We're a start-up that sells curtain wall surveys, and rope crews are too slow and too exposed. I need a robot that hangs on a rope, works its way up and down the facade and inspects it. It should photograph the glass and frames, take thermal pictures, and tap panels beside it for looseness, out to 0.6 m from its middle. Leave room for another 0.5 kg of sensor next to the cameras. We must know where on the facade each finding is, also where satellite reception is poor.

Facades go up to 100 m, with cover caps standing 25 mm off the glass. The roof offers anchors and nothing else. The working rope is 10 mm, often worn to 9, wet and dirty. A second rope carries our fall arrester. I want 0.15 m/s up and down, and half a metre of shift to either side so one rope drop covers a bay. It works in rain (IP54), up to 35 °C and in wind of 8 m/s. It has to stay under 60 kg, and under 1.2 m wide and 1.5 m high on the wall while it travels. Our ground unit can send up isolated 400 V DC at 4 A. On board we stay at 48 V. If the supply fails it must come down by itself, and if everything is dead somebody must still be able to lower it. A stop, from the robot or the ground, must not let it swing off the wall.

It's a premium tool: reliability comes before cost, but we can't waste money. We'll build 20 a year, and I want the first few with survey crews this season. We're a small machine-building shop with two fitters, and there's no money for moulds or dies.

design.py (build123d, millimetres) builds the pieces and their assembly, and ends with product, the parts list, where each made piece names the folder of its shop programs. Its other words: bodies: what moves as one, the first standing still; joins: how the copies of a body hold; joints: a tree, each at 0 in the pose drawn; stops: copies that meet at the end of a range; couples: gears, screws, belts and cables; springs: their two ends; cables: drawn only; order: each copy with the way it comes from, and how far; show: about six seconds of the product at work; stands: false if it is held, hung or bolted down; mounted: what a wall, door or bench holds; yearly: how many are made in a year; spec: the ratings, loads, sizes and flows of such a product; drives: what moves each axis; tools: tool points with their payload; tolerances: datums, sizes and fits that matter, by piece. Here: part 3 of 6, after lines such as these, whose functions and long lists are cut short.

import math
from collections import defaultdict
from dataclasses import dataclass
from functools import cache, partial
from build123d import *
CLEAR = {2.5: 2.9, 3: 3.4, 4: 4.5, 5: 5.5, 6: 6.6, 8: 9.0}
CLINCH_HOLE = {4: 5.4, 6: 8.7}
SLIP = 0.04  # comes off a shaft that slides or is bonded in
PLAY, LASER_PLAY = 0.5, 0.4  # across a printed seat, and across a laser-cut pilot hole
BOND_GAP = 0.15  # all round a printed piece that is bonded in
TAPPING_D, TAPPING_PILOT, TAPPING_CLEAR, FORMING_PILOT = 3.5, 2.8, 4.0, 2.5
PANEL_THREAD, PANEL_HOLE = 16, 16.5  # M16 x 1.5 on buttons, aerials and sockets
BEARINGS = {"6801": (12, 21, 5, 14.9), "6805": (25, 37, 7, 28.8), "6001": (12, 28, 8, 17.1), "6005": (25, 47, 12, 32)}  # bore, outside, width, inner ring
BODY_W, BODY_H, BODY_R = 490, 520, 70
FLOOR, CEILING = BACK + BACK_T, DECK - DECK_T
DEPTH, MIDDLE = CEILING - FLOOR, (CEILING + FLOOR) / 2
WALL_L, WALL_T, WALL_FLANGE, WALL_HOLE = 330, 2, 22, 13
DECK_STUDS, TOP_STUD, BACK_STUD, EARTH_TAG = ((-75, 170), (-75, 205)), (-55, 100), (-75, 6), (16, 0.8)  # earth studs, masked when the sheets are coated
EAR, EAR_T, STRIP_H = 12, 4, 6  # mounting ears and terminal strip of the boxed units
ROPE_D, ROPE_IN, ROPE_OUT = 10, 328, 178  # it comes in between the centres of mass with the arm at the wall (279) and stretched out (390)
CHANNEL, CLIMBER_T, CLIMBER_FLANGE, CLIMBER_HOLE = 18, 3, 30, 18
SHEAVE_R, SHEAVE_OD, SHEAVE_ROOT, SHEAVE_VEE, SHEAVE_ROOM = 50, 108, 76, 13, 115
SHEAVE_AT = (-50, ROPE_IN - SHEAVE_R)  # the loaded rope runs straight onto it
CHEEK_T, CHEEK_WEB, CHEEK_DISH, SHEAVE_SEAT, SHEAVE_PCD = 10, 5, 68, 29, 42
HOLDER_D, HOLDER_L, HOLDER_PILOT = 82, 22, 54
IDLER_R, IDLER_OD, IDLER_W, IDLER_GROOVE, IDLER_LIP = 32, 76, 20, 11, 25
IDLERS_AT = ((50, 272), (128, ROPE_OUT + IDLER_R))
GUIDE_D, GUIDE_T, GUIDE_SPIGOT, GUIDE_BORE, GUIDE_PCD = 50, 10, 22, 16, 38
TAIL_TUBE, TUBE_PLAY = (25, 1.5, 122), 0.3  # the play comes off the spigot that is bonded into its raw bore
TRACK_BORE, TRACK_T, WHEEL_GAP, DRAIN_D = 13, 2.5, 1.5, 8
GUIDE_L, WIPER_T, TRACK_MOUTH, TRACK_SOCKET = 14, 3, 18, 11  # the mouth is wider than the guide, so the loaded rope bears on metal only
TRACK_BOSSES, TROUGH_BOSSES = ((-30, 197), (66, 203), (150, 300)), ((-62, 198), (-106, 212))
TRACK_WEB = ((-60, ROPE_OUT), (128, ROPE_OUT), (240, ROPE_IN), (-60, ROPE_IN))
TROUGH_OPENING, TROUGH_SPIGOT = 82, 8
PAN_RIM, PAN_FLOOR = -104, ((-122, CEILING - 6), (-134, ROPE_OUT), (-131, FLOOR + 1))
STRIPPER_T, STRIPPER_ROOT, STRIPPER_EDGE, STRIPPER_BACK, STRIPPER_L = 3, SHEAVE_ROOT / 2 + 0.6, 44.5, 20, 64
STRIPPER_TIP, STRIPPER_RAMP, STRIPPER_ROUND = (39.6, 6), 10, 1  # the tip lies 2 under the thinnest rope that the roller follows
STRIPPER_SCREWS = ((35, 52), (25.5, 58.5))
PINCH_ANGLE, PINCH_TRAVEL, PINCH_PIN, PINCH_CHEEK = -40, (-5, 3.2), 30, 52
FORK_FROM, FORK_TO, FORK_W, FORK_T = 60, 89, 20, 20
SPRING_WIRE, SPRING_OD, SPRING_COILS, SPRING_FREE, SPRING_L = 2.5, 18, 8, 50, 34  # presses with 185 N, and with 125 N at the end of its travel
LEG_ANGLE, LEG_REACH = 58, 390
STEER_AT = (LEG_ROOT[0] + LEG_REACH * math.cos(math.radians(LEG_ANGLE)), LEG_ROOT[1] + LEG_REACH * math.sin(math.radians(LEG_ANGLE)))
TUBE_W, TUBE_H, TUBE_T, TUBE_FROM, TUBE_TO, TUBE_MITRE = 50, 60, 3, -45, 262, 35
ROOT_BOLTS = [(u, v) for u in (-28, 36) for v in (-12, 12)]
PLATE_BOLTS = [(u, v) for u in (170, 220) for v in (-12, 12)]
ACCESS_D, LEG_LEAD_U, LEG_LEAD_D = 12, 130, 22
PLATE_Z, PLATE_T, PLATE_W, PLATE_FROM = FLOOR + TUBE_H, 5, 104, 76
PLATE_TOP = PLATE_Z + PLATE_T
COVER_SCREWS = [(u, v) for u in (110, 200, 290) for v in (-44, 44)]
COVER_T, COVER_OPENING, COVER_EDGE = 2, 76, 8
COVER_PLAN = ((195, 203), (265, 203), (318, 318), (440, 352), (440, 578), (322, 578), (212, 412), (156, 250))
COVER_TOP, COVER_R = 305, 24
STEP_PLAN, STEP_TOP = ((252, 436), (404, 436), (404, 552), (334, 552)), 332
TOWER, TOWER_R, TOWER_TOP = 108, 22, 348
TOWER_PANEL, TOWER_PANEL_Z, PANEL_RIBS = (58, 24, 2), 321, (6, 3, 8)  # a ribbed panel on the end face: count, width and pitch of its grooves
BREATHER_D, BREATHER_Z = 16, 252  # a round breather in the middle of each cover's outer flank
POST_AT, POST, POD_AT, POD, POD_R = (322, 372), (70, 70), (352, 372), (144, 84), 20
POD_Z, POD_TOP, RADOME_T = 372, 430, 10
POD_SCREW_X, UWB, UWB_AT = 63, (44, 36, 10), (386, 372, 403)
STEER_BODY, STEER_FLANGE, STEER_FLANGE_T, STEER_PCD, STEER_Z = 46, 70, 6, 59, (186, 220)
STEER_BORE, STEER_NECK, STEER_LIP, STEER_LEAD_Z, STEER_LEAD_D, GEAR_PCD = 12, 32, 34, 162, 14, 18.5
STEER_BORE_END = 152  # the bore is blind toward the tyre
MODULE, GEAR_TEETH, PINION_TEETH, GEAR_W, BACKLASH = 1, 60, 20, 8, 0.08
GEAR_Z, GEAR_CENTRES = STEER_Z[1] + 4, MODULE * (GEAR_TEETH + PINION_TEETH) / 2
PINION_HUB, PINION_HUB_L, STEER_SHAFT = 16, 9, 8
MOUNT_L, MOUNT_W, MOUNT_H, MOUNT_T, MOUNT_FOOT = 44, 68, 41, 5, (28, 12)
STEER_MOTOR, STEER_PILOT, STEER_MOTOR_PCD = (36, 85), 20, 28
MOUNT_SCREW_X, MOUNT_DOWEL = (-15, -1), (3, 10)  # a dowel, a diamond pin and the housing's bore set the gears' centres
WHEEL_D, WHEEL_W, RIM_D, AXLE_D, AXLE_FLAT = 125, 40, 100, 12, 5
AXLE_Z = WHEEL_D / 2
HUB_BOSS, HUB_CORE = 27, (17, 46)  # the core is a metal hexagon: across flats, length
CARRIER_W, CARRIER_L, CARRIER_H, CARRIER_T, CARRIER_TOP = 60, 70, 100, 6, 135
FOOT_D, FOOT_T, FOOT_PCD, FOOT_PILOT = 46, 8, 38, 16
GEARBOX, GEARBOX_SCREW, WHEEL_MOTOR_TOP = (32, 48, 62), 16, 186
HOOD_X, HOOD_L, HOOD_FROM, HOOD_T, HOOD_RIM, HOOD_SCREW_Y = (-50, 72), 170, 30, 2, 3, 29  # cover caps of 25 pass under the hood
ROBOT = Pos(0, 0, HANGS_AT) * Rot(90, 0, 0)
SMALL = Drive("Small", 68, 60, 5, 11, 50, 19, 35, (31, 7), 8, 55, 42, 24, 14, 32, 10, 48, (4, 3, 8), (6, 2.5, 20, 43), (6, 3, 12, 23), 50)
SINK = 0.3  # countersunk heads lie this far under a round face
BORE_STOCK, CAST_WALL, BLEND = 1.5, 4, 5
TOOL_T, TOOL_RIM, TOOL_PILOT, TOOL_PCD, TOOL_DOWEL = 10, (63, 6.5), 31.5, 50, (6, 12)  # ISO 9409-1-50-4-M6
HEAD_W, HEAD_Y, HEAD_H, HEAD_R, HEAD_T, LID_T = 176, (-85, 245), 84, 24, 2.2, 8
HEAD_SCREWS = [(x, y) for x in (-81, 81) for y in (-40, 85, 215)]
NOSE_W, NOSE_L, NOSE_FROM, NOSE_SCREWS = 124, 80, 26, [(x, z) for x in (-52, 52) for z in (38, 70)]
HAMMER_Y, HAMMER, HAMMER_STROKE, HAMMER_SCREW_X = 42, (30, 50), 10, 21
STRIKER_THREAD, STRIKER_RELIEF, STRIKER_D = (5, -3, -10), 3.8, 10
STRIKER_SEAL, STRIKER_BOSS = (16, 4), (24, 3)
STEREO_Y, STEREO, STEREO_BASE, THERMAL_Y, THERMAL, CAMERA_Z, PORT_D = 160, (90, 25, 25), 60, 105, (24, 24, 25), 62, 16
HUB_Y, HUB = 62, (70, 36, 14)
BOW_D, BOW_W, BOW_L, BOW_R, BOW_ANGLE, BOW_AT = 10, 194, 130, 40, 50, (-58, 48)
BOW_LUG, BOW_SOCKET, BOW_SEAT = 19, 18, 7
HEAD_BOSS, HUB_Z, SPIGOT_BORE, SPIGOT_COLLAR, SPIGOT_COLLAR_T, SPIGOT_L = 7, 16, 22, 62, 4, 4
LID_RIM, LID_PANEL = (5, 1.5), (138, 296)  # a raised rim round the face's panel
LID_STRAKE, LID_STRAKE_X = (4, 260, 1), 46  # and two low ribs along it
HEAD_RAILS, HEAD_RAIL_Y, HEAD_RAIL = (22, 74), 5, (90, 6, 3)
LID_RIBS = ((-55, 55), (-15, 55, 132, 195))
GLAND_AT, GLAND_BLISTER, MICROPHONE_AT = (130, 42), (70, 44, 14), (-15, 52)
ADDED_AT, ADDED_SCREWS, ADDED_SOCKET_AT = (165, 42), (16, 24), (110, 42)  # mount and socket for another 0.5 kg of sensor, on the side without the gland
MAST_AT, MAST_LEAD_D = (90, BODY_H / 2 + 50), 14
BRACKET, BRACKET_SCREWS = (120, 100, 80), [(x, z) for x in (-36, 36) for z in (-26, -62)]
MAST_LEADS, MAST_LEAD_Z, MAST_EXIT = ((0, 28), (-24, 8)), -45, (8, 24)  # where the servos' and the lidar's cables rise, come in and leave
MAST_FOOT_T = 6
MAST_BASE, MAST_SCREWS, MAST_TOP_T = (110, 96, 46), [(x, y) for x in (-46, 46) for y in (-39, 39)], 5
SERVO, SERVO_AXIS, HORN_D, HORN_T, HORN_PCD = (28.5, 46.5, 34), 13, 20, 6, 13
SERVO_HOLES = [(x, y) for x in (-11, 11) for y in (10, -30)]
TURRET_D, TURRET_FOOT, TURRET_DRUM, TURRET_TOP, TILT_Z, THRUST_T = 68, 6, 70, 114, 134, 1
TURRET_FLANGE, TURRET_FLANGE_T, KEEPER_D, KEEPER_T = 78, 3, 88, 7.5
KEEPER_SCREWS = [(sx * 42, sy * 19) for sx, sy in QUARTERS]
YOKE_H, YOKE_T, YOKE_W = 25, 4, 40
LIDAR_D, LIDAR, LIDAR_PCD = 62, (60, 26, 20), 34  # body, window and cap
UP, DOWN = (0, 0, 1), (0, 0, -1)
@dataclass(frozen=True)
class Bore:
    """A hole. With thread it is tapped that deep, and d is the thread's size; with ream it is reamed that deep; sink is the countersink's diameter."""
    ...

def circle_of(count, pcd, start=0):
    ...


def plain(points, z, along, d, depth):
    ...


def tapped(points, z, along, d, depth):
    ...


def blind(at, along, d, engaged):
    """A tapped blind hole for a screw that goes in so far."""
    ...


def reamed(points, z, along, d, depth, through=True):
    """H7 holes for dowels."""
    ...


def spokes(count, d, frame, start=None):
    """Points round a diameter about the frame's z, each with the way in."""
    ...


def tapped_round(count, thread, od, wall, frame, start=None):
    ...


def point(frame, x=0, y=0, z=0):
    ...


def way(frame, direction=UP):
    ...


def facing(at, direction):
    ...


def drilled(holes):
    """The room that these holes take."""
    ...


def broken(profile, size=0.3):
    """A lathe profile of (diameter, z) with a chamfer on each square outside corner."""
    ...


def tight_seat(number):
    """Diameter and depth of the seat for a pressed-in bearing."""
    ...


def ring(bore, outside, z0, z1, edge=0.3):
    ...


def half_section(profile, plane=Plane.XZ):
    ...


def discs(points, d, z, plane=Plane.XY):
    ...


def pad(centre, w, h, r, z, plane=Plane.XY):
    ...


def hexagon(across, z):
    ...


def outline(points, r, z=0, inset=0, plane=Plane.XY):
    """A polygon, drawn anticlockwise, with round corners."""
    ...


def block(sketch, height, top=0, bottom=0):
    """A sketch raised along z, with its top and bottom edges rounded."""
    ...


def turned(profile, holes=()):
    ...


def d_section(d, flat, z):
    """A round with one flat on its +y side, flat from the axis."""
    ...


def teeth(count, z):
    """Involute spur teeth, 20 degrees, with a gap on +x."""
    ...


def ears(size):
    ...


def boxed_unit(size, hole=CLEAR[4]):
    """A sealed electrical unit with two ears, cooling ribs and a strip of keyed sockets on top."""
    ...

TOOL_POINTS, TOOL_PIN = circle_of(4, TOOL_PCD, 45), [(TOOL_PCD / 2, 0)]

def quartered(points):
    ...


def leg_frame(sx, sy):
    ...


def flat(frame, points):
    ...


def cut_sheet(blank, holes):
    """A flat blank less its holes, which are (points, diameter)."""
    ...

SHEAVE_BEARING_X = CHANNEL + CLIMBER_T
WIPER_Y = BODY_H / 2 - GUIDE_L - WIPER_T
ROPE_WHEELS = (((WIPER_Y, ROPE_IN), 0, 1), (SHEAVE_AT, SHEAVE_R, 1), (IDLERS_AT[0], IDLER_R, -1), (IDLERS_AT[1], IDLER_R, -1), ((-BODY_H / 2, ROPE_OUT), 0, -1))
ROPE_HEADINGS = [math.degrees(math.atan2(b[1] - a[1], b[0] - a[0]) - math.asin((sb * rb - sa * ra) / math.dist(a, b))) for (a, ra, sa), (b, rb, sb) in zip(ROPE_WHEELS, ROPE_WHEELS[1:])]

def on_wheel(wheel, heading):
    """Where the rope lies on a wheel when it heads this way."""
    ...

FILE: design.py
ROPE_RUNS = [(on_wheel(a, heading), on_wheel(b, heading)) for a, b, heading in zip(ROPE_WHEELS, ROPE_WHEELS[1:], ROPE_HEADINGS)]
TRACK_OD, PINCH_R = TRACK_BORE + 2 * TRACK_T, SHEAVE_R + (ROPE_D + BEARINGS["6001"][1]) / 2
INLET = Pos(WIPER_Y, ROPE_IN) * Rot(0, 90, 0)  # on the wiper's seat, looking up the rope
STRIPPER_FRAME, PINCH_FRAME = (Pos(*SHEAVE_AT) * Rot(0, 0, angle) for angle in (ROPE_HEADINGS[1] - 90, PINCH_ANGLE))


def rod(start, end, d):
    return Solid.make_cylinder(d / 2, math.dist(start, end), Plane((*start, 0), z_dir=Vector(*end) - Vector(*start)))


def inlet(wall):
    """The tube that tapers from the wiper to the sheave, with its socket for the upper guide: the bore, or the outside if it has a wall."""
    end, mouth, socket = (d + 2 * wall for d in (SHEAVE_ROOM - 2 * SHEAVE_R - PLAY, TRACK_MOUTH, GUIDE_SPIGOT + PLAY))
    far = SHEAVE_AT[0] - WIPER_Y
    return turned([(0, far), (end, far), (mouth, -wall), (socket, -wall), (socket, TRACK_SOCKET), (0, TRACK_SOCKET)]).moved(INLET)


def stripper_flat():
    tip_x, tip_y = STRIPPER_TIP
    ramp_end = tip_y + (STRIPPER_EDGE - tip_x) / math.tan(math.radians(STRIPPER_RAMP))
    with BuildSketch() as blade:
        Polygon((STRIPPER_BACK, tip_y), STRIPPER_TIP, (STRIPPER_EDGE, ramp_end), (38.5, STRIPPER_L), (STRIPPER_BACK, STRIPPER_L), align=None)
        Circle(STRIPPER_ROOT, mode=Mode.SUBTRACT)
        fillet(blade.vertices().sort_by(Axis.X)[-1], 30)
        fillet(blade.vertices().sort_by_distance((*STRIPPER_TIP, 0))[0], 1.2)
    return cut_sheet(blade.sketch, [(STRIPPER_SCREWS, TAPPING_CLEAR)])


def stripper_rim(face):
    """The edges of a face that the rope can meet: tip, ramp and slope."""
    return [edge for edge in face.outer_wire().edges() if edge.center().X > SHEAVE_ROOT / 2]


def make_stripper():
    """Its rounded ramp lifts the rope out of the sheave's groove."""
    with BuildPart() as blade:
        extrude(stripper_flat(), STRIPPER_T)
        fillet([edge for face in blade.faces().filter_by(Axis.Z) for edge in stripper_rim(face)], STRIPPER_ROUND)
    return blade.part


def make_rope_track():
    """Tubes from wheel to wheel and a fence round each, with the seats of the stripper and the pinch roller."""
    idler_room, seat, along = IDLER_OD + 2 * WHEEL_GAP, STRIPPER_T / 2, Plane(PINCH_FRAME * Rot(0, 90, 0))
    fork_end, screws, (pin, roller, width, _) = FORK_TO + PINCH_TRAVEL[1] + PLAY, flat(STRIPPER_FRAME, STRIPPER_SCREWS), BEARINGS["6001"]
    with BuildPart() as track:
        extrude(outline(TRACK_WEB, 2), TRACK_T / 2, both=True)
        add([inlet(TRACK_T)] + [rod(*run, TRACK_OD) for run in ROPE_RUNS[1:]])
        for centres, room in (([SHEAVE_AT], SHEAVE_ROOM), (IDLERS_AT, idler_room)):
            extrude(discs(centres, room + 2 * TRACK_T, 0), IDLER_W / 2, both=True)
        extrude(discs(TRACK_BOSSES, 11, 0), CHANNEL, both=True)
        extrude(discs(screws, 12, seat), 12)
        extrude(pad((0, 0), PINCH_PIN, FORK_W + 6, 2, PINCH_CHEEK, along), fork_end + TRACK_T - PINCH_CHEEK)
        extrude(discs([(0, 0)], SPRING_OD + 7, fork_end, along), FORK_TO + SPRING_L + 4 - fork_end)
        add([inlet(0)] + [rod(*run, TRACK_BORE) for run in ROPE_RUNS[1:]], mode=Mode.SUBTRACT)
        extrude(discs([SHEAVE_AT], SHEAVE_ROOM, 0), CHEEK_T + WHEEL_GAP, both=True, mode=Mode.SUBTRACT)
        extrude(discs(IDLERS_AT, idler_room, 0), CHANNEL, both=True, mode=Mode.SUBTRACT)
        extrude(pad((0, 0), FORK_T + PLAY, FORK_W + PLAY, 0, PINCH_CHEEK, along), fork_end - PINCH_CHEEK, mode=Mode.SUBTRACT)
        extrude(pad((0, 0), width + 1.6, roller + 2, 0, PINCH_CHEEK, along), FORK_TO - 2 - PINCH_CHEEK, mode=Mode.SUBTRACT)
        extrude(discs([(0, 0)], SPRING_OD + 1, fork_end, along), FORK_TO + SPRING_L - fork_end, mode=Mode.SUBTRACT)
        with BuildSketch(Plane(PINCH_FRAME)):
            with Locations((PINCH_R + sum(PINCH_TRAVEL) / 2, 0)):
                SlotCenterToCenter(PINCH_TRAVEL[1] - PINCH_TRAVEL[0] - PLAY, pin + PLAY)
        extrude(amount=CHANNEL, both=True, mode=Mode.SUBTRACT)
        with BuildSketch(Plane(STRIPPER_FRAME).offset(seat)):
            with Locations((STRIPPER_BACK - PLAY, 0)):
                Rectangle(STRIPPER_EDGE - STRIPPER_BACK + 2, STRIPPER_L + PLAY, align=Align.MIN)
        extrude(amount=-CHANNEL, mode=Mode.SUBTRACT)
        extrude(discs(TRACK_BOSSES + tuple(screws), TAPPING_PILOT, 0), CHANNEL, both=True, mode=Mode.SUBTRACT)
        split(bisect_by=Plane.YZ.offset(SHEAVE_AT[0] + PLAY))
    return track.part


def make_rope_trough():
    """A fence under the sheave, and a pan from plate to plate that catches what drips from sheave and idlers and leads it into the tail tube."""
    d, wall, length = TAIL_TUBE
    tube_end, half, sump = WALL_T + length - BODY_H / 2, CHANNEL - PLAY, PAN_FLOOR[1][0] + TRACK_T
    way_out = ((SHEAVE_AT[0], ROPE_OUT), (tube_end - TROUGH_SPIGOT, ROPE_OUT))
    pan = (*PAN_FLOOR, (0, PAN_FLOOR[-1][1]), (0, PAN_FLOOR[0][1]))
    drains = ([(sump + DRAIN_D / 2 + 1, ROPE_OUT + side * d / 2) for side in (1, -1)], (SHEAVE_AT, (PAN_RIM - 10, SHEAVE_AT[1])))
    with BuildPart() as trough:
        extrude(outline(pan, 4), CHANNEL, both=True)
        extrude(outline(pan, 4, inset=TRACK_T), half - TRACK_T, both=True, mode=Mode.SUBTRACT)
        split(bisect_by=Plane.YZ.offset(PAN_RIM), keep=Keep.BOTTOM)
        extrude(discs([SHEAVE_AT], SHEAVE_ROOM + 2 * TRACK_T, 0), half, both=True)
        extrude(outline(((PAN_RIM, ROPE_OUT), way_out[0], SHEAVE_AT, (PAN_RIM, SHEAVE_AT[1])), 2), TRACK_T / 2, both=True)
        add([rod(*way_out, TRACK_OD), rod((sump - 1, ROPE_OUT), way_out[1], d - 2 * wall - PLAY)])
        extrude(discs(TROUGH_BOSSES, 11, 0), CHANNEL, both=True)
        add([rod(*way_out, TRACK_BORE)] + [rod(*drain, DRAIN_D) for drain in drains], mode=Mode.SUBTRACT)
        extrude(discs([SHEAVE_AT], SHEAVE_ROOM, 0), half - TRACK_T, both=True, mode=Mode.SUBTRACT)
        extrude(discs([SHEAVE_AT], TROUGH_OPENING, 0), half, both=True, mode=Mode.SUBTRACT)
        extrude(discs(TROUGH_BOSSES, TAPPING_PILOT, 0), CHANNEL, both=True, mode=Mode.SUBTRACT)
        split(bisect_by=Plane.YZ.offset(SHEAVE_AT[0]), keep=Keep.BOTTOM)
    return trough.part


def make_pinch_fork():
    bore, _, width, race = BEARINGS["6001"]
    with BuildPart() as fork:
        extrude(pad(((FORK_FROM + FORK_TO) / 2, 0), FORK_TO - FORK_FROM, FORK_W, 1, 0), FORK_T / 2, both=True)
        extrude(pad((FORK_FROM, 0), 2 * (FORK_TO - FORK_FROM - 5), FORK_W, 0, 0), width / 2 + 0.8, both=True, mode=Mode.SUBTRACT)
        extrude(discs([(PINCH_R, 0)], race - 0.1, 0), FORK_T / 2, both=True)
        extrude(discs([(PINCH_R, 0)], race, 0), (width + PLAY) / 2, both=True, mode=Mode.SUBTRACT)
        extrude(discs([(PINCH_R, 0)], bore + PLAY / 2, 0), FORK_T, both=True, mode=Mode.SUBTRACT)
    return fork.part


def make_pinch_spring():
    with BuildPart() as spring:
        revolve(half_section(ring(SPRING_OD - 2 * SPRING_WIRE, SPRING_OD, 0, SPRING_L, 0)), Axis.Z)
    return spring.part


# ---------------------------------------------------------------- legs

TUBE_RUN = TUBE_H / 2 * math.tan(math.radians(TUBE_MITRE))


def outrigger_holes(side):
    """In the upper (1) or lower (-1) wall: its own bolts, and the key's way to those of the other wall."""
    own, other = (PLATE_BOLTS, ROOT_BOLTS)[::side]
    z, along = side * TUBE_H / 2, (0, 0, -side)
    return plain(own, z, along, CLEAR[6], TUBE_T) + plain(other, z, along, ACCESS_D, TUBE_T) + plain([(LEG_LEAD_U, 0)] * (side > 0), z, along, LEG_LEAD_D, TUBE_T)


def make_outrigger():
    with BuildPart() as tube:
        with BuildSketch(Plane.XZ):
            Polygon((TUBE_FROM, -TUBE_H / 2), (TUBE_TO - TUBE_RUN, -TUBE_H / 2), (TUBE_TO + TUBE_RUN, TUBE_H / 2), (TUBE_FROM, TUBE_H / 2), align=None)
        extrude(amount=TUBE_W / 2, both=True)
        extrude(pad((0, 0), TUBE_W - 2 * TUBE_T, TUBE_H - 2 * TUBE_T, 0, TUBE_FROM, Plane.YZ), LEG_REACH, mode=Mode.SUBTRACT)
        add(drilled(outrigger_holes(1) + outrigger_holes(-1)), mode=Mode.SUBTRACT)
    return tube.part


def make_outrigger_plug():
    half = TUBE_H / 2 - TUBE_T - BOND_GAP
    run = TUBE_RUN * half / (TUBE_H / 2)
    with BuildPart() as plug:
        with BuildSketch(Plane.XZ):
            Polygon((-run - 8, -half), (-run, -half), (run, half), (run - 8, half), align=None)
        extrude(amount=TUBE_W / 2 - TUBE_T - BOND_GAP, both=True)
    return plug.part


STEER_POINTS = circle_of(4, STEER_PCD, 45)
MOUNT_POINTS = [(x, side * (MOUNT_W - MOUNT_FOOT[1]) / 2) for x in MOUNT_SCREW_X for side in (1, -1)]
MOUNT_PINS = [(sum(MOUNT_SCREW_X) / 2, y) for _, y in MOUNT_POINTS[:2]]


def leg_plate_flat():
    with BuildSketch() as blank:
        with Locations(((PLATE_FROM + LEG_REACH) / 2, 0)):
            Rectangle(LEG_REACH - PLATE_FROM, PLATE_W)
        fillet(blank.vertices().group_by(Axis.X)[0], 8)
        with Locations((LEG_REACH, 0)):
            Circle(PLATE_W / 2)
    screws = flat(Pos(LEG_REACH, 0), STEER_POINTS) + flat(Pos(LEG_REACH - GEAR_CENTRES, 0), MOUNT_POINTS)
    return cut_sheet(blank.sketch, [([(LEG_REACH, 0)], STEER_BODY - 2 * BORE_STOCK), (screws, CLEAR[4]), (COVER_SCREWS, TAPPING_CLEAR), (PLATE_BOLTS, CLINCH_HOLE[6]), ([(LEG_LEAD_U, 0)], LEG_LEAD_D)])

def leg_plate_holes():
    return reamed(flat(Pos(LEG_REACH - GEAR_CENTRES, 0), MOUNT_PINS), PLATE_T, DOWN, MOUNT_DOWEL[0], PLATE_T)


def make_leg_plate():
    with BuildPart() as plate:
        extrude(leg_plate_flat(), PLATE_T)
        extrude(discs([(LEG_REACH, 0)], STEER_BODY, 0), PLATE_T, mode=Mode.SUBTRACT)
        add(drilled(leg_plate_holes()), mode=Mode.SUBTRACT)
    return plate.part


def leg_cover_blocks(t):
    """Beam, step, steering tower, post and aerial pod: the outside at t = 0, the room inside at the wall's thickness."""
    edge, low = COVER_EDGE - t, COVER_TOP - 30
    return [block(outline(COVER_PLAN, COVER_R, PLATE_TOP + t, t), COVER_TOP - PLATE_TOP - 2 * t, edge),
            block(outline(STEP_PLAN, 16, low, t), STEP_TOP - low - t, edge),
            block(pad(STEER_AT, TOWER - 2 * t, TOWER - 2 * t, TOWER_R - t, low), TOWER_TOP - low - t, edge),
            block(pad(POST_AT, POST[0] - 2 * t, POST[1] - 2 * t, POD_R - t, low), POD_Z + 12 - low),
            block(pad(POD_AT, POD[0] - 2 * t, POD[1] - 2 * t, POD_R - t, POD_Z + t), POD_TOP - POD_Z, bottom=5 - t)]


POD_POINTS = [(side * POD_SCREW_X, 0) for side in (1, -1)]
FLANK = [Vector(*corner, BREATHER_Z) for corner in COVER_PLAN[1:3]]
BREATHER = Plane((FLANK[0] + FLANK[1]) / 2, z_dir=(FLANK[1] - FLANK[0]).cross(Vector(UP)))
UWB_POINTS = flat(Pos(*UWB_AT[:2]) * Rot(0, 0, 90), ears(UWB))


@cache
def make_leg_cover(hand):
    feet, lid = flat(leg_frame(1, 1), COVER_SCREWS), flat(Pos(*POD_AT), POD_POINTS)
    end_face, (wide, high, proud), (count, groove, pitch) = Plane((STEER_AT[0], STEER_AT[1] + TOWER / 2, TOWER_PANEL_Z), (1, 0, 0), (0, 1, 0)), TOWER_PANEL, PANEL_RIBS
    with BuildPart() as room:
        add(leg_cover_blocks(COVER_T))
        extrude(pad((0, 0), BODY_W + 1 + 2 * COVER_T, BODY_H + 1 + 2 * COVER_T, BODY_R + COVER_T + 0.5, FLOOR), DEPTH, mode=Mode.SUBTRACT)
    with BuildPart() as cover:
        add(leg_cover_blocks(0))
        extrude(pad((0, 0), BODY_W + 1, BODY_H + 1, BODY_R + 0.5, FLOOR), DEPTH, mode=Mode.SUBTRACT)
        add(room.part, mode=Mode.SUBTRACT)
        with BuildSketch(end_face):
            RectangleRounded(wide, high, 3)
            with GridLocations(pitch, 0, count, 1):
                SlotOverall(high - 8, groove, rotation=90, mode=Mode.SUBTRACT)
        extrude(amount=proud)
        extrude(discs([(0, 0)], BREATHER_D, 0, BREATHER), -COVER_T, mode=Mode.SUBTRACT)
        with BuildSketch(Plane(leg_frame(1, 1)).offset(PLATE_TOP)):
            with Locations(((LEG_LEAD_U + LEG_REACH) / 2, 0)):
                SlotCenterToCenter(LEG_REACH - LEG_LEAD_U, COVER_OPENING)
        extrude(amount=COVER_T, mode=Mode.SUBTRACT)
        extrude(discs(feet, 10, PLATE_TOP), 14)
        extrude(discs(lid, 15, POD_TOP), -14)
        extrude(discs(UWB_POINTS, 9, UWB_AT[2]), POD_Z + 1 - UWB_AT[2])
        for points, z, depth in ((feet, PLATE_TOP, 14), (lid, POD_TOP, -14), (UWB_POINTS, UWB_AT[2], -13)):
            extrude(discs(points, TAPPING_PILOT, z), depth, mode=Mode.SUBTRACT)
        if hand < 0:
            mirror(about=Plane.YZ, mode=Mode.REPLACE)
    return cover.part


def shallow_lid(centre, w, h, r, height, t, screws):
    """A lid with a round edge and counterbored bosses for tapping screws."""
    with BuildPart() as lid:
        add(block(pad(centre, w, h, r, 0), height, 5))
        add(block(pad(centre, w - 2 * t, h - 2 * t, r - t, 0), height - t, 5 - t), mode=Mode.SUBTRACT)
        extrude(discs(screws, 11, 0), height - t + 0.3)
        extrude(discs(screws, TAPPING_CLEAR, 0), height, mode=Mode.SUBTRACT)
        extrude(discs(screws, 7.4, 4), height, mode=Mode.SUBTRACT)
    return lid.part


def make_radome():
    return shallow_lid((0, 0), *POD, POD_R, RADOME_T, COVER_T, POD_POINTS)


def make_uwb_module():
    return boxed_unit(UWB, TAPPING_CLEAR)


def steering_housing_profile():
    (race, width), (low, high), flange = tight_seat("6805"), STEER_Z, PLATE_TOP + STEER_FLANGE_T
    return broken([(race, low), (STEER_BODY - SLIP, low), (STEER_BODY - SLIP, PLATE_TOP), (STEER_FLANGE, PLATE_TOP), (STEER_FLANGE, flange), (STEER_BODY, flange), (STEER_BODY, high), (race, high),
                   (race, high - width), (STEER_LIP, high - width), (STEER_LIP, low + width), (race, low + width)], 0.5)


def steering_housing_holes():
    return tapped(STEER_POINTS, PLATE_TOP + STEER_FLANGE_T, DOWN, 4, STEER_FLANGE_T)


def make_steering_housing():
    with BuildPart() as housing:
        revolve(half_section(steering_housing_profile()), Axis.Z)
        add(drilled(steering_housing_holes()), mode=Mode.SUBTRACT)
    return housing.part


FOOT_POINTS, GEAR_POINTS, SHAFT_TOP = circle_of(4, FOOT_PCD, 45), circle_of(4, GEAR_PCD, 45), STEER_Z[1] + 2


def steering_shaft_profile():
    (journal, _, _, race), low, foot, pilot = BEARINGS["6805"], STEER_Z[0], CARRIER_TOP + FOOT_T, FOOT_PILOT - SLIP
    return broken([(0, CARRIER_TOP - 4), (pilot, CARRIER_TOP - 4), (pilot, CARRIER_TOP), (FOOT_D, CARRIER_TOP), (FOOT_D, foot), (STEER_NECK, foot), (STEER_NECK, low - 2),
                   (race - 0.3, low - 2), (race - 0.3, low), (journal, low), (journal, SHAFT_TOP), (STEER_BORE, SHAFT_TOP), (STEER_BORE, STEER_BORE_END), (0, STEER_BORE_END - 0.3 * STEER_BORE)], 0.4)


def steering_shaft_holes():
    return ([blind((*p, SHAFT_TOP), DOWN, 3, 6) for p in GEAR_POINTS] + tapped(FOOT_POINTS, CARRIER_TOP, UP, 4, FOOT_T)
            + [Bore((0, -STEER_NECK / 2, STEER_LEAD_Z), (0, 1, 0), STEER_LEAD_D, STEER_NECK / 2, through=False)])


def make_steering_shaft():
    with BuildPart() as shaft:
        revolve(half_section(steering_shaft_profile()), Axis.Z)
        add(drilled(steering_shaft_holes()), mode=Mode.SUBTRACT)
    return shaft.part


def steering_gear_profile():
    (journal, _, _, race), tip, top = BEARINGS["6805"], MODULE * (GEAR_TEETH + 2), GEAR_Z + GEAR_W
    return [(STEER_BORE, SHAFT_TOP), (journal + SLIP, SHAFT_TOP), (journal + SLIP, STEER_Z[1]), (race - 0.3, STEER_Z[1]), (race - 0.3, GEAR_Z), (tip, GEAR_Z), (tip, top), (STEER_BORE + 1, top), (STEER_BORE, top - 0.5)]


def steering_gear_holes():
    return plain(GEAR_POINTS, GEAR_Z + GEAR_W, DOWN, CLEAR[3], GEAR_Z + GEAR_W - SHAFT_TOP)


def toothed(profile, count, z0, z1):
    tip = MODULE * (count + 2)
    with BuildPart() as gear:
        revolve(half_section([(d - 3 * (d == tip) * 2 * MODULE, z) for d, z in profile]), Axis.Z)
        with BuildSketch(Plane.XY.offset(z0)):
            add(teeth(count, 0))
            Circle(tip / 2 - 3.5 * MODULE, mode=Mode.SUBTRACT)
        extrude(amount=z1 - z0, dir=UP)
    return gear.part


def make_steering_gear():
    with BuildPart() as gear:
        add(toothed(steering_gear_profile(), GEAR_TEETH, GEAR_Z, GEAR_Z + GEAR_W))
        add(drilled(steering_gear_holes()), mode=Mode.SUBTRACT)
    return gear.part


PINION_Z = (GEAR_Z - 1, GEAR_Z + GEAR_W + 1)
SET_SCREW_Z = PINION_Z[1] + PINION_HUB_L / 2


def pinion_profile():
    (low, high), tip, bore = PINION_Z, MODULE * (PINION_TEETH + 2), STEER_SHAFT + SLIP
    return [(bore, low), (tip, low), (tip, high), (PINION_HUB, high), (PINION_HUB, high + PINION_HUB_L), (bore, high + PINION_HUB_L)]


def pinion_holes():
    return tapped_round(1, 4, PINION_HUB, (PINION_HUB - STEER_SHAFT) / 2 + 0.5, Pos(0, 0, SET_SCREW_Z), 90)


def make_pinion():
    with BuildPart() as pinion:
        add(toothed(pinion_profile(), PINION_TEETH, *PINION_Z))
        add(drilled(pinion_holes()), mode=Mode.SUBTRACT)
    return pinion.part


MOTOR_POINTS = circle_of(4, STEER_MOTOR_PCD, 45)
MOUNT_FEET = [((MOUNT_FOOT[0] - MOUNT_L) / 2, side * (MOUNT_W - MOUNT_FOOT[1]) / 2) for side in (1, -1)]
MOUNT_R = 3


def motor_mount_holes():
    return ([blind((*p, 0), UP, 4, 8) for p in MOUNT_POINTS] + reamed(MOUNT_PINS, 0, UP, MOUNT_DOWEL[0], MOUNT_DOWEL[1] - PLATE_T, through=False)
            + plain(MOTOR_POINTS, MOUNT_H, DOWN, CLEAR[3], MOUNT_T) + plain([(0, 0)], MOUNT_H, DOWN, STEER_PILOT, MOUNT_T))


def make_motor_mount():
    with BuildPart() as mount:
        extrude(pad((0, 0), MOUNT_L, MOUNT_W, MOUNT_R, MOUNT_H), -MOUNT_T)
        for foot in MOUNT_FEET:
            extrude(pad(foot, *MOUNT_FOOT, MOUNT_R, 0), MOUNT_H - MOUNT_T)
        add(drilled(motor_mount_holes()), mode=Mode.SUBTRACT)
    return mount.part


def make_steering_motor():
    d, length = STEER_MOTOR
    with BuildPart() as motor:
        revolve(half_section(broken([(STEER_SHAFT + 0.1, -2), (STEER_PILOT - SLIP, -2), (STEER_PILOT - SLIP, 0), (d, 0), (d, length), (0, length), (0, 20), (STEER_SHAFT + 0.1, 20)], 0.6)), Axis.Z)
        extrude(pad((0, 0), d + 8, 16, 2, 12), 30)  # sockets
        extrude(discs(MOTOR_POINTS, 3, 0), 7, mode=Mode.SUBTRACT)
        extrude(discs([(0, 0)], STEER_SHAFT + 0.1, 0), 20, mode=Mode.SUBTRACT)
    return motor.part


def make_steering_motor_shaft():
    with BuildPart() as shaft:
        extrude(discs([(0, 0)], STEER_SHAFT, -26), 45.8)
        extrude(pad((0, STEER_SHAFT / 2), STEER_SHAFT, 1, 0, -26), 22, mode=Mode.SUBTRACT)
    return shaft.part


GEARBOX_POINTS = [(x, y) for x in (-GEARBOX_SCREW, GEARBOX_SCREW) for y in (-GEARBOX_SCREW, GEARBOX_SCREW)]
HOOD_POINTS = [(0, side * HOOD_SCREW_Y) for side in (1, -1)]
AXLE = Pos(0, 0, AXLE_Z) * Rot(0, 90, 0)  # z along the axle, outboard
AXLE_END, GEARBOX_PILOT = CARRIER_W / 2 + GEARBOX[0], 18


def carrier_holes():
    race, width = tight_seat("6801")
    inboard = (-CARRIER_W / 2, 0, AXLE_Z)
    return (plain([(0, 0)], CARRIER_TOP, DOWN, FOOT_PILOT, CARRIER_T) + plain(FOOT_POINTS, CARRIER_TOP, DOWN, CLEAR[4], CARRIER_T) + tapped(HOOD_POINTS, CARRIER_TOP, DOWN, 4, CARRIER_T)
            + [Bore(inboard, (1, 0, 0), GEARBOX_PILOT, CARRIER_W), Bore(inboard, (1, 0, 0), race, width)]
            + [Bore((CARRIER_W / 2, y, AXLE_Z + z), (-1, 0, 0), 4, CARRIER_T, CARRIER_T) for y, z in GEARBOX_POINTS])


def make_wheel_carrier():
    with BuildPart() as carrier:
        with BuildSketch(Plane.XZ):
            with Locations((0, CARRIER_TOP - CARRIER_H)):
                Rectangle(CARRIER_W, CARRIER_H, align=(Align.CENTER, Align.MIN))
                Rectangle(CARRIER_W - 2 * CARRIER_T, CARRIER_H - CARRIER_T, align=(Align.CENTER, Align.MIN), mode=Mode.SUBTRACT)
        extrude(amount=CARRIER_L / 2, both=True)
        add(drilled(carrier_holes()), mode=Mode.SUBTRACT)
    return carrier.part


def axle_profile():
    head = -CARRIER_W / 2
    return broken([(0, head - 3), (14.5, head - 3), (14.5, head), (AXLE_D, head), (AXLE_D, AXLE_END), (0, AXLE_END)], 0.5)


AXLE_FLAT_FROM = CARRIER_T - CARRIER_W / 2 - 0.5


def axle_holes():
    return [blind((0, 0, AXLE_END), DOWN, 5, 9)]


def make_axle():
    with BuildPart() as axle:
        revolve(half_section(axle_profile()), Axis.Z)
        extrude(pad((0, AXLE_FLAT + 2), AXLE_D, 4, 0, AXLE_FLAT_FROM), AXLE_END - AXLE_FLAT_FROM, mode=Mode.SUBTRACT)
        add(drilled(axle_holes()), mode=Mode.SUBTRACT)
    return axle.part


def make_wheel_hub():
    with BuildPart() as hub:
        revolve(half_section(ring(RIM_D - 8, RIM_D - 0.2, -WHEEL_W / 2, WHEEL_W / 2, 0.8)), Axis.Z)
        extrude(discs([(0, 0)], HUB_BOSS, 0), CARRIER_W / 2 - CARRIER_T - 0.4, both=True)
        with PolarLocations(RIM_D / 4 + 4, 6):
            Box(RIM_D / 2 - 12, 4, WHEEL_W - 10)
        extrude(hexagon(HUB_CORE[0] + 2 * BOND_GAP, 0), CARRIER_W, both=True, mode=Mode.SUBTRACT)
    return hub.part


def make_hub_core():
    """Takes the torque from the axle's flat, and spreads it over six faces of the nylon hub."""
    across, length = HUB_CORE
    with BuildPart() as core:
        extrude(hexagon(across, 0), length / 2, both=True)
        extrude(d_section(AXLE_D + SLIP, AXLE_FLAT + SLIP / 2, 0), length / 2, both=True, mode=Mode.SUBTRACT)
    return core.part


def make_tyre():
    with BuildPart() as tyre:
        add(block(discs([(0, 0)], WHEEL_D, -WHEEL_W / 2), WHEEL_W, 7, 7))
        extrude(discs([(0, 0)], RIM_D, 0), WHEEL_W, both=True, mode=Mode.SUBTRACT)
    return tyre.part


WHEEL_MOTOR_X, WHEEL_SOCKET = CARRIER_W / 2 + GEARBOX[0] / 2, (HOOD_X[1] - HOOD_T - 1, 0, WHEEL_MOTOR_TOP - 12)


def make_wheel_motor():
    """Upright motor on a bevel gearbox with a hollow output."""
    thick, wide, high = GEARBOX
    side, face = Plane.YZ.offset(CARRIER_W / 2), AXLE_Z - wide / 2
    with BuildPart() as motor:
        extrude(pad((0, face + high / 2), wide, high, 6, 0, side), thick)
        extrude(discs([(0, AXLE_Z)], GEARBOX_PILOT - SLIP, 0, side), -2)
        add(block(discs([(WHEEL_MOTOR_X, 0)], thick - 0.4, face + high), WHEEL_MOTOR_TOP - face - high, 3))
        extrude(discs([WHEEL_SOCKET[1:]], 15, WHEEL_SOCKET[0], Plane.YZ), -15)
        extrude(discs([(0, AXLE_Z)], AXLE_D + 1, 0, side), -2, mode=Mode.SUBTRACT)
        extrude(discs([(0, AXLE_Z)], 18.2, 0, side), thick, mode=Mode.SUBTRACT)
        extrude(discs([(y, AXLE_Z + z) for y, z in GEARBOX_POINTS], CLEAR[4], 0, side), thick, mode=Mode.SUBTRACT)
    return motor.part


def make_wheel_motor_output():
    with BuildPart() as output:
        extrude(discs([(0, 0)], 18, AXLE_END), 0.2 - GEARBOX[0])
        extrude(d_section(AXLE_D + SLIP, AXLE_FLAT + SLIP, 0), AXLE_END, mode=Mode.SUBTRACT)
    return output.part


def make_wheel_hood():
    centre, width, height = (sum(HOOD_X) / 2, 0), HOOD_X[1] - HOOD_X[0], CARRIER_TOP - HOOD_FROM
    with BuildPart() as hood:
        add(block(pad(centre, width, HOOD_L, 10, HOOD_FROM), height + HOOD_T, 5))
        for z in (HOOD_FROM, CARRIER_TOP - 16):  # rims
            add(block(pad(centre, width + 2 * HOOD_RIM, HOOD_L + 2 * HOOD_RIM, 10 + HOOD_RIM, z), 8, 2))
        add(block(pad(centre, width - 2 * HOOD_T, HOOD_L - 2 * HOOD_T, 8, HOOD_FROM), height, 1), mode=Mode.SUBTRACT)
        for points, d in (([(0, 0)], FOOT_D + 1), ([(WHEEL_MOTOR_X, 0)], GEARBOX[0] + 1), (HOOD_POINTS, CLEAR[4])):
            extrude(discs(points, d, CARRIER_TOP), HOOD_T, mode=Mode.SUBTRACT)
        extrude(pad((WHEEL_SOCKET[0] - 9.5, 0), 20, 16, 0, CARRIER_TOP - 1), HOOD_T + 1, mode=Mode.SUBTRACT)
    return hood.part


# ---------------------------------------------------------------- sensor head

HEAD_CENTRE, HEAD_L = (0, sum(HEAD_Y) / 2), HEAD_Y[1] - HEAD_Y[0]
BOW_FRAME = Pos(0, *BOW_AT) * Rot(180 + BOW_ANGLE, 0, 0)  # y along the bow's legs
BOW_ENDS = [(-BOW_W / 2, 0), (BOW_W / 2, 0)]
HEAD_UNITS = (("Head hub", HUB, HUB_Y, HUB_Z), ("Thermal camera", THERMAL, THERMAL_Y, CAMERA_Z), ("Stereo camera", STEREO, STEREO_Y, CAMERA_Z))
PORTS = [(-STEREO_BASE / 2, STEREO_Y), (STEREO_BASE / 2, STEREO_Y), (0, THERMAL_Y)]
GLAND_SIDE = Pos(HEAD_W / 2, *GLAND_AT) * Rot(0, 90, 0)
ADDED_SIDE, ADDED_SOCKET = (Pos(-HEAD_W / 2, *spot) * Rot(0, -90, 0) for spot in (ADDED_AT, ADDED_SOCKET_AT))
ADDED_POINTS = quartered([ADDED_SCREWS])


def head_case_holes():
    return reamed(TOOL_PIN, 0, UP, TOOL_DOWEL[0], HEAD_BOSS)


def make_head_case():
    long, high, proud = GLAND_BLISTER
    t, top, lugs = HEAD_T, Plane.XZ.offset(-HEAD_Y[1]), Plane(BOW_FRAME * Rot(90, 0, 0))
    with BuildPart() as case:
        add(block(pad(HEAD_CENTRE, HEAD_W, HEAD_L, HEAD_R, 0), HEAD_H, bottom=10))
        add(block(pad((0, 0), high, long, 12, 0), proud, 5).moved(GLAND_SIDE))
        for z in HEAD_RAILS:
            extrude(pad((HEAD_RAIL_Y, z), *HEAD_RAIL[:2], 2.5, 0, Plane.YZ), HEAD_W / 2 + HEAD_RAIL[2], both=True)
        extrude(pad((0, 0), BOW_W - 10, 12, 0, BOW_SEAT, lugs), -BOW_SEAT - BOW_SOCKET)
        extrude(discs(BOW_ENDS, BOW_LUG, BOW_SEAT, lugs), -BOW_SEAT - BOW_SOCKET)
        extrude(discs(BOW_ENDS, BOW_D + PLAY, 0, lugs), -BOW_SOCKET, mode=Mode.SUBTRACT)
        extrude(discs(BOW_ENDS, CLEAR[5], 0, lugs), BOW_SEAT, mode=Mode.SUBTRACT)
        add(block(pad(HEAD_CENTRE, HEAD_W - 2 * t, HEAD_L - 2 * t, HEAD_R - t, t), HEAD_H, bottom=10 - t), mode=Mode.SUBTRACT)
        add(block(pad((0, 0), high - 2 * t, long - 2 * t, 12 - t, -t), proud, 5 - t).moved(GLAND_SIDE), mode=Mode.SUBTRACT)
        extrude(discs([(0, 0)], SMALL.od + 4, 0), HEAD_BOSS)
        for x in (-33, 33):  # ribs
            extrude(pad((x, HEAD_CENTRE[1]), 2.5, HEAD_L - 20, 0, 1), 13)
        for points, z, length in [(HEAD_SCREWS, HEAD_H, 16)] + [(flat(Pos(0, y), ears(size)), z, z - 1) for _, size, y, z in HEAD_UNITS]:
            extrude(discs(points, 11, z), -length)
            extrude(discs(points, TAPPING_PILOT, z), -13, mode=Mode.SUBTRACT)
        for points, d in (([(0, 0)], TOOL_PILOT + 2 * BOND_GAP), (TOOL_POINTS, CLEAR[6])):
            extrude(discs(points, d, 0), HEAD_BOSS, mode=Mode.SUBTRACT)
        extrude(discs(NOSE_SCREWS, TAPPING_CLEAR, 0, top), t, mode=Mode.SUBTRACT)
        extrude(discs(ADDED_POINTS, 10, 0, Plane(ADDED_SIDE)), -15)  # closed inside, so that no water comes in while they are free
        extrude(discs(ADDED_POINTS, TAPPING_PILOT, 0, Plane(ADDED_SIDE)), -13, mode=Mode.SUBTRACT)
        add(drilled([Bore((0, HEAD_Y[1], 45), (0, -1, 0), 12, t), Bore((HEAD_W / 2 + proud, *GLAND_AT), (-1, 0, 0), 12 + PLAY, t),
                     Bore((MICROPHONE_AT[0], HEAD_Y[0], MICROPHONE_AT[1]), (0, 1, 0), PANEL_HOLE, t),
                     Bore((-HEAD_W / 2, *ADDED_SOCKET_AT), (1, 0, 0), PANEL_HOLE, t), *head_case_holes()]), mode=Mode.SUBTRACT)
    return case.part


def head_spigot_profile():
    d, top = TOOL_PILOT - SLIP, HEAD_BOSS + SPIGOT_COLLAR_T
    return broken([(SPIGOT_BORE, -SPIGOT_L), (d, -SPIGOT_L), (d, HEAD_BOSS), (SPIGOT_COLLAR, HEAD_BOSS), (SPIGOT_COLLAR, top), (SPIGOT_BORE, top)], 0.5)


def head_spigot_holes():
    return plain(TOOL_POINTS, HEAD_BOSS + SPIGOT_COLLAR_T, DOWN, CLEAR[6], SPIGOT_COLLAR_T)


def make_head_spigot():
    """Centres the head in the tool flange; its collar spreads the screws' force over the nylon."""
    with BuildPart() as spigot:
        revolve(half_section(head_spigot_profile()), Axis.Z)
        add(drilled(head_spigot_holes()), mode=Mode.SUBTRACT)
    return spigot.part


def make_head_lid():
    with BuildPart() as lid:
        add(shallow_lid(HEAD_CENTRE, HEAD_W, HEAD_L, HEAD_R, LID_T, HEAD_T, HEAD_SCREWS))
        for grow, mode in ((LID_RIM[0], Mode.ADD), (0, Mode.SUBTRACT)):
            extrude(pad(HEAD_CENTRE, LID_PANEL[0] + 2 * grow, LID_PANEL[1] + 2 * grow, 10 + grow, LID_T), LID_RIM[1], mode=mode)
        for side in (1, -1):
            extrude(pad((side * LID_STRAKE_X, HEAD_CENTRE[1]), *LID_STRAKE[:2], 1.5, LID_T), LID_STRAKE[2])
        for y in LID_RIBS[1]:
            extrude(pad((0, y), HEAD_W - HEAD_T, HEAD_T, 0, 0.5), LID_T - HEAD_T - 0.5)
        for x in LID_RIBS[0]:
            extrude(pad((x, HEAD_CENTRE[1]), HEAD_T, HEAD_L - HEAD_T - 2, 0, 0.5), LID_T - HEAD_T - 0.5)
        extrude(discs(PORTS, PORT_D + PLAY, LID_T), -1, mode=Mode.SUBTRACT)
        extrude(discs(PORTS, PORT_D - 3, LID_T), -HEAD_T, mode=Mode.SUBTRACT)
    return lid.part


def make_window():
    return turned(ring(0, PORT_D, 0, 1, 0))


HAMMER_POINTS = [(side * HAMMER_SCREW_X, 0) for side in (1, -1)]


def make_head_nose():
    t, height = HEAD_T, HEAD_H - NOSE_FROM
    with BuildPart() as nose:
        add(block(pad((0, 0), NOSE_W, 2 * NOSE_L, HEAD_R + 10, NOSE_FROM), height, 8, 4))
        add(block(pad((0, 0), NOSE_W - 2 * t, 2 * (NOSE_L - t), HEAD_R + 10 - t, NOSE_FROM + t), height - 2 * t, 8 - t, 4 - t), mode=Mode.SUBTRACT)
        split(bisect_by=Plane.XZ, keep=Keep.BOTTOM)
        extrude(discs(NOSE_SCREWS, 16.5, 0, Plane.XZ), -14)
        extrude(discs(NOSE_SCREWS, TAPPING_PILOT, 0, Plane.XZ), -14, mode=Mode.SUBTRACT)
        extrude(discs([(0, HAMMER_Y)], STRIKER_BOSS[0], HEAD_H), STRIKER_BOSS[1])
        for d, depth in (STRIKER_SEAL, (STRIKER_D + 2, STRIKER_BOSS[1] + t)):
            extrude(discs([(0, HAMMER_Y)], d, HEAD_H + STRIKER_BOSS[1]), -depth, mode=Mode.SUBTRACT)
        extrude(discs(flat(Pos(0, HAMMER_Y), HAMMER_POINTS), CLEAR[3], HEAD_H), -t, mode=Mode.SUBTRACT)
    return nose.part


def make_solenoid():
    d, length = HAMMER
    with BuildPart() as solenoid:
        extrude(pad((0, 0), 2 * HAMMER_SCREW_X + 9, 12, 4, 0), -5)
        extrude(discs([(0, 0)], d, 0), -length)
        revolve(half_section([(0, 0), (10.1, 0), (10.1, HAMMER_STROKE - 36), (14.2, HAMMER_STROKE - 36), (14.2, -40), (0, -40)]), Axis.Z, mode=Mode.SUBTRACT)
        extrude(discs(HAMMER_POINTS, 3, 0), -5, mode=Mode.SUBTRACT)
    return solenoid.part


def make_plunger():
    return turned([(0, -40), (14, -40), (14, -36), (10, -36), (10, -1), (5, -1), (5, -13), (0, -13)])


def striker_profile():
    d, start, end = STRIKER_THREAD
    return [(0, end), (STRIKER_RELIEF, end), (d, end + 0.6), (d, start), (STRIKER_RELIEF, start), (STRIKER_RELIEF, -1), (STRIKER_D, -1), (STRIKER_D, 12), (20, 16), (20, 22), (16, 27), (7, 30), (0, 30)]


def make_striker():
    with BuildPart() as striker:
        revolve(half_section(striker_profile()), Axis.Z)
    return striker.part


def make_head_unit(size, lenses):
    """A camera looks along z through its lenses; the hub has none."""
    if not lenses:
        return boxed_unit(size, TAPPING_CLEAR)
    with BuildPart() as camera:
        extrude(pad((0, 0), size[0] + 2 * EAR, 12, 3, 0), EAR_T)
        extrude(pad((0, 0), *size[:2], 4, 0), size[2])
        extrude(discs([(x, 0) for x in lenses], 13, size[2]), 2)
        extrude(discs(ears(size), TAPPING_CLEAR, 0), EAR_T, mode=Mode.SUBTRACT)
    return camera.part


def bow_holes():
    return [blind((x, 0, 0), (0, 1, 0), 5, 9) for x, _ in BOW_ENDS]


def make_bow():
    with BuildPart() as bow:
        with BuildLine() as path:
            FilletPolyline((-BOW_W / 2, 0), (-BOW_W / 2, BOW_L), (BOW_W / 2, BOW_L), (BOW_W / 2, 0), radius=BOW_R)
        sweep(discs([(-BOW_W / 2, 0)], BOW_D, 0, Plane.XZ), path.line)
        add(drilled(bow_holes()), mode=Mode.SUBTRACT)
    return bow.part


# ---------------------------------------------------------------- lidar mast

HORN_POINTS, LIDAR_POINTS = circle_of(4, HORN_PCD, 45), circle_of(4, LIDAR_PCD, 45)


def make_mast_bracket():
    wide, long, deep = BRACKET
    back, side = Plane.XZ.offset(long / 2), [(-long / 2, 0), (-long / 2, -deep), (10 - long / 2 + 20, -deep), (long / 2, -30), (long / 2, 0)]
    with BuildPart() as bracket:
        extrude(outline(side, 4, plane=Plane.YZ), wide / 2, both=True)
        extrude(outline(side, 4, inset=2.5, plane=Plane.YZ), wide / 2 - 2.5, both=True, mode=Mode.SUBTRACT)
        for points, plane in ((BRACKET_SCREWS, back), (MAST_SCREWS, Plane.XY)):
            extrude(discs(points, 10, 0, plane), -14)
            extrude(discs(points, TAPPING_PILOT, 0, plane), -14, mode=Mode.SUBTRACT)
        extrude(discs([(x, MAST_LEAD_Z) for x, _ in MAST_LEADS], MAST_LEAD_D + 6, 0, back), -2.5, mode=Mode.SUBTRACT)
        extrude(discs(MAST_LEADS, 16, 0), -2.5, mode=Mode.SUBTRACT)
    return bracket.part


def make_mast_base():
    wide, long, high = MAST_BASE
    with BuildPart() as base:
        add(block(pad((0, 0), wide, long, 9, 0), high, 4))
        add(block(pad((0, 0), BRACKET[0], BRACKET[1] - 1, 9, 0), MAST_FOOT_T, 1))
        extrude(pad((0, 0), wide - 5, long - 5, 6.5, 0), high - MAST_TOP_T, mode=Mode.SUBTRACT)
        extrude(discs(MAST_SCREWS, 14, 0), high - MAST_TOP_T)
        extrude(discs(KEEPER_SCREWS, 10, high), -12)
        extrude(discs(KEEPER_SCREWS, TAPPING_PILOT, high), -10.5, mode=Mode.SUBTRACT)
        for points, d, z in ((MAST_SCREWS, TAPPING_CLEAR, 0), (MAST_SCREWS, 8, 4), ([(0, 0)], HORN_D + 1, 0), (SERVO_HOLES, CLEAR[2.5], 0), (SERVO_HOLES, 5, high - 2.8)):
            extrude(discs(points, d, z), high, mode=Mode.SUBTRACT)
        for side in (1, -1):
            extrude(discs([(-side * MAST_EXIT[0], MAST_EXIT[1])], 8, side * wide / 2, Plane.YZ), -2.5 * side, mode=Mode.SUBTRACT)
    return base.part


def make_servo():
    wide, long, thick = SERVO
    with BuildPart() as servo:
        extrude(pad((0, SERVO_AXIS - long / 2), wide, long, 3, 0), -thick)
        extrude(discs([(0, 0)], 8.1, 0), -thick, mode=Mode.SUBTRACT)
        for z, depth in ((0, -6), (-thick, 6)):
            extrude(discs(SERVO_HOLES, 2.5, z), depth, mode=Mode.SUBTRACT)
    return servo.part


def make_servo_horn():
    rear = -SERVO[2]
    with BuildPart() as horn:
        revolve(half_section([(0, HORN_T), (HORN_D, HORN_T), (HORN_D, 0.2), (8, 0.2), (8, rear - 0.2), (HORN_D, rear - 0.2), (HORN_D, rear - HORN_T), (0, rear - HORN_T)]), Axis.Z)
        for z, depth in ((HORN_T, -5.5), (rear - HORN_T, 5.5)):
            extrude(discs(HORN_POINTS, 2.5, z), depth, mode=Mode.SUBTRACT)
    return horn.part


def thrust_ring_flat():
    return cut_sheet(discs([(0, 0)], TURRET_FLANGE, 0), [([(0, 0)], HORN_D + LASER_PLAY)])


def make_thrust_ring():
    with BuildPart() as washer:
        extrude(thrust_ring_flat(), THRUST_T)
    return washer.part


TILT_FRAME = Pos(0, 0, TILT_Z) * Location(Plane.YZ)  # z along the tilt axis, y up the mast
TURRET_NECK = SERVO[2] + 8


def make_turret():
    with BuildPart() as turret:
        add(block(discs([(0, 0)], TURRET_D, 0), TURRET_DRUM, 8))
        extrude(discs([(0, 0)], TURRET_FLANGE, 0), TURRET_FLANGE_T)
        extrude(pad((0, 0), TURRET_NECK, SERVO[0] + 8, 4, TURRET_DRUM), TURRET_TOP - TURRET_DRUM)
        add(block(discs([(0, 0)], TURRET_D - 5, TURRET_FOOT), TURRET_DRUM - TURRET_FOOT - 4, 5), mode=Mode.SUBTRACT)
        extrude(pad((0, 0), SERVO[2] + PLAY, SERVO[0] + PLAY, 0, TURRET_FOOT), TURRET_TOP, mode=Mode.SUBTRACT)
        extrude(discs(HORN_POINTS, CLEAR[2.5], 0), TURRET_FOOT, mode=Mode.SUBTRACT)
        extrude(discs([p for p in SERVO_HOLES if p[1] < 0], CLEAR[2.5], 0, Plane(TILT_FRAME)), TURRET_NECK, both=True, mode=Mode.SUBTRACT)
    return turret.part


def make_turret_keeper():
    """Holds the turret's flange on the thrust ring, so that a knock on the mast doesn't reach the servo's shaft."""
    with BuildPart() as keeper:
        extrude(discs([(0, 0)], KEEPER_D, 0), KEEPER_T)
        extrude(discs(KEEPER_SCREWS, 11, 0), KEEPER_T)
        extrude(discs([(0, 0)], TURRET_FLANGE + 2 * PLAY, 0), THRUST_T + TURRET_FLANGE_T + 0.3, mode=Mode.SUBTRACT)
        for points, d in (([(0, 0)], TURRET_D + 2 * PLAY), (KEEPER_SCREWS, TAPPING_CLEAR)):
            extrude(discs(points, d, 0), KEEPER_T, mode=Mode.SUBTRACT)
    return keeper.part


YOKE_GAP = SERVO[2] / 2 + HORN_T


def make_yoke():
    """Its z is the tilt axis, and the lidar stands on its +y."""
    with BuildPart() as yoke:
        with BuildSketch():
            Circle(14)
            Polygon((-14, 0), (14, 0), (YOKE_W / 2, YOKE_H + 1), (-YOKE_W / 2, YOKE_H + 1), align=None)
        extrude(amount=YOKE_GAP + YOKE_T, both=True)
        extrude(pad((0, 0), 2 * YOKE_W, 2 * YOKE_H, 0, 0), YOKE_GAP + 0.02, both=True, mode=Mode.SUBTRACT)
        extrude(discs([(0, 0)], LIDAR_D + 6, -YOKE_H, Plane.XZ), -YOKE_T)
        extrude(discs(HORN_POINTS, CLEAR[2.5], 0), YOKE_GAP + YOKE_T, both=True, mode=Mode.SUBTRACT)
        extrude(discs(LIDAR_POINTS, CLEAR[3], -YOKE_H, Plane.XZ), -YOKE_T, mode=Mode.SUBTRACT)
    return yoke.part


def make_lidar():
    with BuildPart() as lidar:
        revolve(half_section(broken(ring(0, LIDAR_D, 0, LIDAR[0], 0), 1.5)), Axis.Z)
        for z in (8, 14, 20):
            revolve(half_section(ring(LIDAR_D - 4, LIDAR_D, z, z + 2.5, 0)), Axis.Z, mode=Mode.SUBTRACT)
        extrude(discs(LIDAR_POINTS, 3, 0), 8, mode=Mode.SUBTRACT)
    return lidar.part


def make_lidar_window():
    return turned(ring(0, LIDAR_D - 3, 0, LIDAR[1], 0))


def make_lidar_cap():
    return block(discs([(0, 0)], LIDAR_D - 2, 0), LIDAR[2], 17)


# ---------------------------------------------------------------- where each copy goes, and in what order

places, bodies, joins, joints, couples, drives, springs, stops = defaultdict(list), defaultdict(list, chassis=[]), [], [], [], [], [], []
FLIP = Rot(180, 0, 0)


def put(piece, spot, body):
    places[piece].append(spot)
    bodies[body].append(f"{piece}-{len(places[piece])}")
    return bodies[body][-1]


def at(frame, points, z, turn=Location()):
    return [frame * Pos(x, y, z) * turn for x, y in points]


def radially(frame, points, z, turn=Location()):
    """Places whose x points away from the frame's axis."""
    return [frame * Pos(x, y, z) * Rot(0, 0, math.degrees(math.atan2(y, x))) * turn for x, y in points]

class Bench(list):
    """The steps that build one group; its pieces move with body unless another is named."""

    def __init__(self, body="chassis"):
        super().__init__()
        self.body = body

    def fit(self, piece, spot, come=UP, far=60, body=None, join=None):
        """One copy, which comes from the way given in its own frame."""
        copy = put(piece, spot, body or self.body)
        self.append({"put": [copy], "from": way(spot, come), "travel": far})
        if join:
            joins.append([copy, *join])
        return copy

    def several(self, piece, spots, far=20, body=None, join=None):
        copies = [put(piece, spot, body or self.body) for spot in spots]
        self.append({"put": copies, "from": way(spots[0]), "travel": far})
        joins.extend([copy, *join] for copy in copies if join)
        return copies

    def unit(self, parts, come, far=60):
        """The parts (piece, spot, body) of one bought unit."""
        copies = [put(*part) for part in parts]
        self.append({"put": copies, "from": come, "travel": far})
        return copies

    def bearing(self, number, spot, come, shaft_body, housing_body, far=60):
        return self.unit([(f"Bearing {number} inner", spot, shaft_body), (f"Bearing {number} outer", spot, housing_body)], come, far)

    def screws(self, kind, d, length, spots, body=None, sunk=0):
        """Screws that go in one way; sunk is how far down a well their heads lie."""
        return self.several(f"{kind} screw {'M' * (kind != 'Tapping')}{d}x{length}", spots, length + sunk + 4, body)

    def screws_round(self, kind, thread, length, count, d, frame, start=None, body=None):
        for spot, inward in spokes(count, d, frame, start):
            self.screws(kind, thread, length, [facing(spot, [-v for v in inward])], body)

    def link_screws(self, radial, od, frame, body, start=None):
        self.screws_round("Sunk", radial[1], radial[2], radial[0], od - 2 * SINK, frame, start, body)

    def dowels(self, size, spots, host, body=None):
        self.several("Dowel {}x{}".format(*size), spots, body=body, join=(host, "press"))

    def diamond_pins(self, size, spots, host):
        self.several("Diamond pin {}x{}".format(*size), spots, join=(host, "press"))

    def panel(self, piece, spot, thickness):
        copy = self.fit(piece, spot, far=40)
        self.fit("Panel nut", spot * Pos(0, 0, -thickness) * FLIP, far=35)
        return copy

    def earth(self, spot, sheet=None, thickness=0):
        """A serrated tag under a lock nut, on a stud that is clinched into the sheet, or on a unit's own."""
        if sheet:
            self.fit("Earth stud", spot * Pos(0, 0, -thickness), DOWN, 20, join=(sheet, "press"))
        self.fit("Earth tag", spot, far=12)
        self.fit("Lock nut M4", spot * Pos(0, 0, EARTH_TAG[1]), far=12)

    def came_in(self, come, far):
        """The copies of the last step were first brought in from this side."""
        step = self[-1]
        step["path"] = [[round(v * length, 4) for v in move] for move, length in ((step["from"], step.pop("travel")), (come, far))]
        del step["from"]

    def group(self, name, steps, come, far):
        self += [{"group": name, "steps": list(steps)}, {"put": [f"@{name}"], "from": come, "travel": far}]


def hinge(name, on, frame, limits=None, moves=None, **more):
    joints.append({"name": name, "type": "hinge", "on": on, "moves": moves or name, "at": point(frame), "axis": way(frame), **({"range": list(limits)} if limits else {}), **more})


def driven(joint, by, rated, peak, speed, brake=False):
    drives.append({"joint": joint, "by": list(by), "rated": rated, "peak": peak, "speed": speed, "brake": brake})


OUT, IN = way(ROBOT), way(ROBOT, DOWN)
SHEAVE = ROBOT * Pos(0, *SHEAVE_AT) * Rot(0, 90, 0)
IDLERS = [ROBOT * Pos(0, *centre) * Rot(0, 90, 0) for centre in IDLERS_AT]
REDUCER = SHEAVE * Pos(0, 0, SHEAVE_BEARING_X + HOLDER_L)
TRACK = ROBOT * Location(Plane.YZ)
PINCH = TRACK * PINCH_FRAME * Rot(0, 90, 0)  # z along the spring
ROPE_RATIO = 80
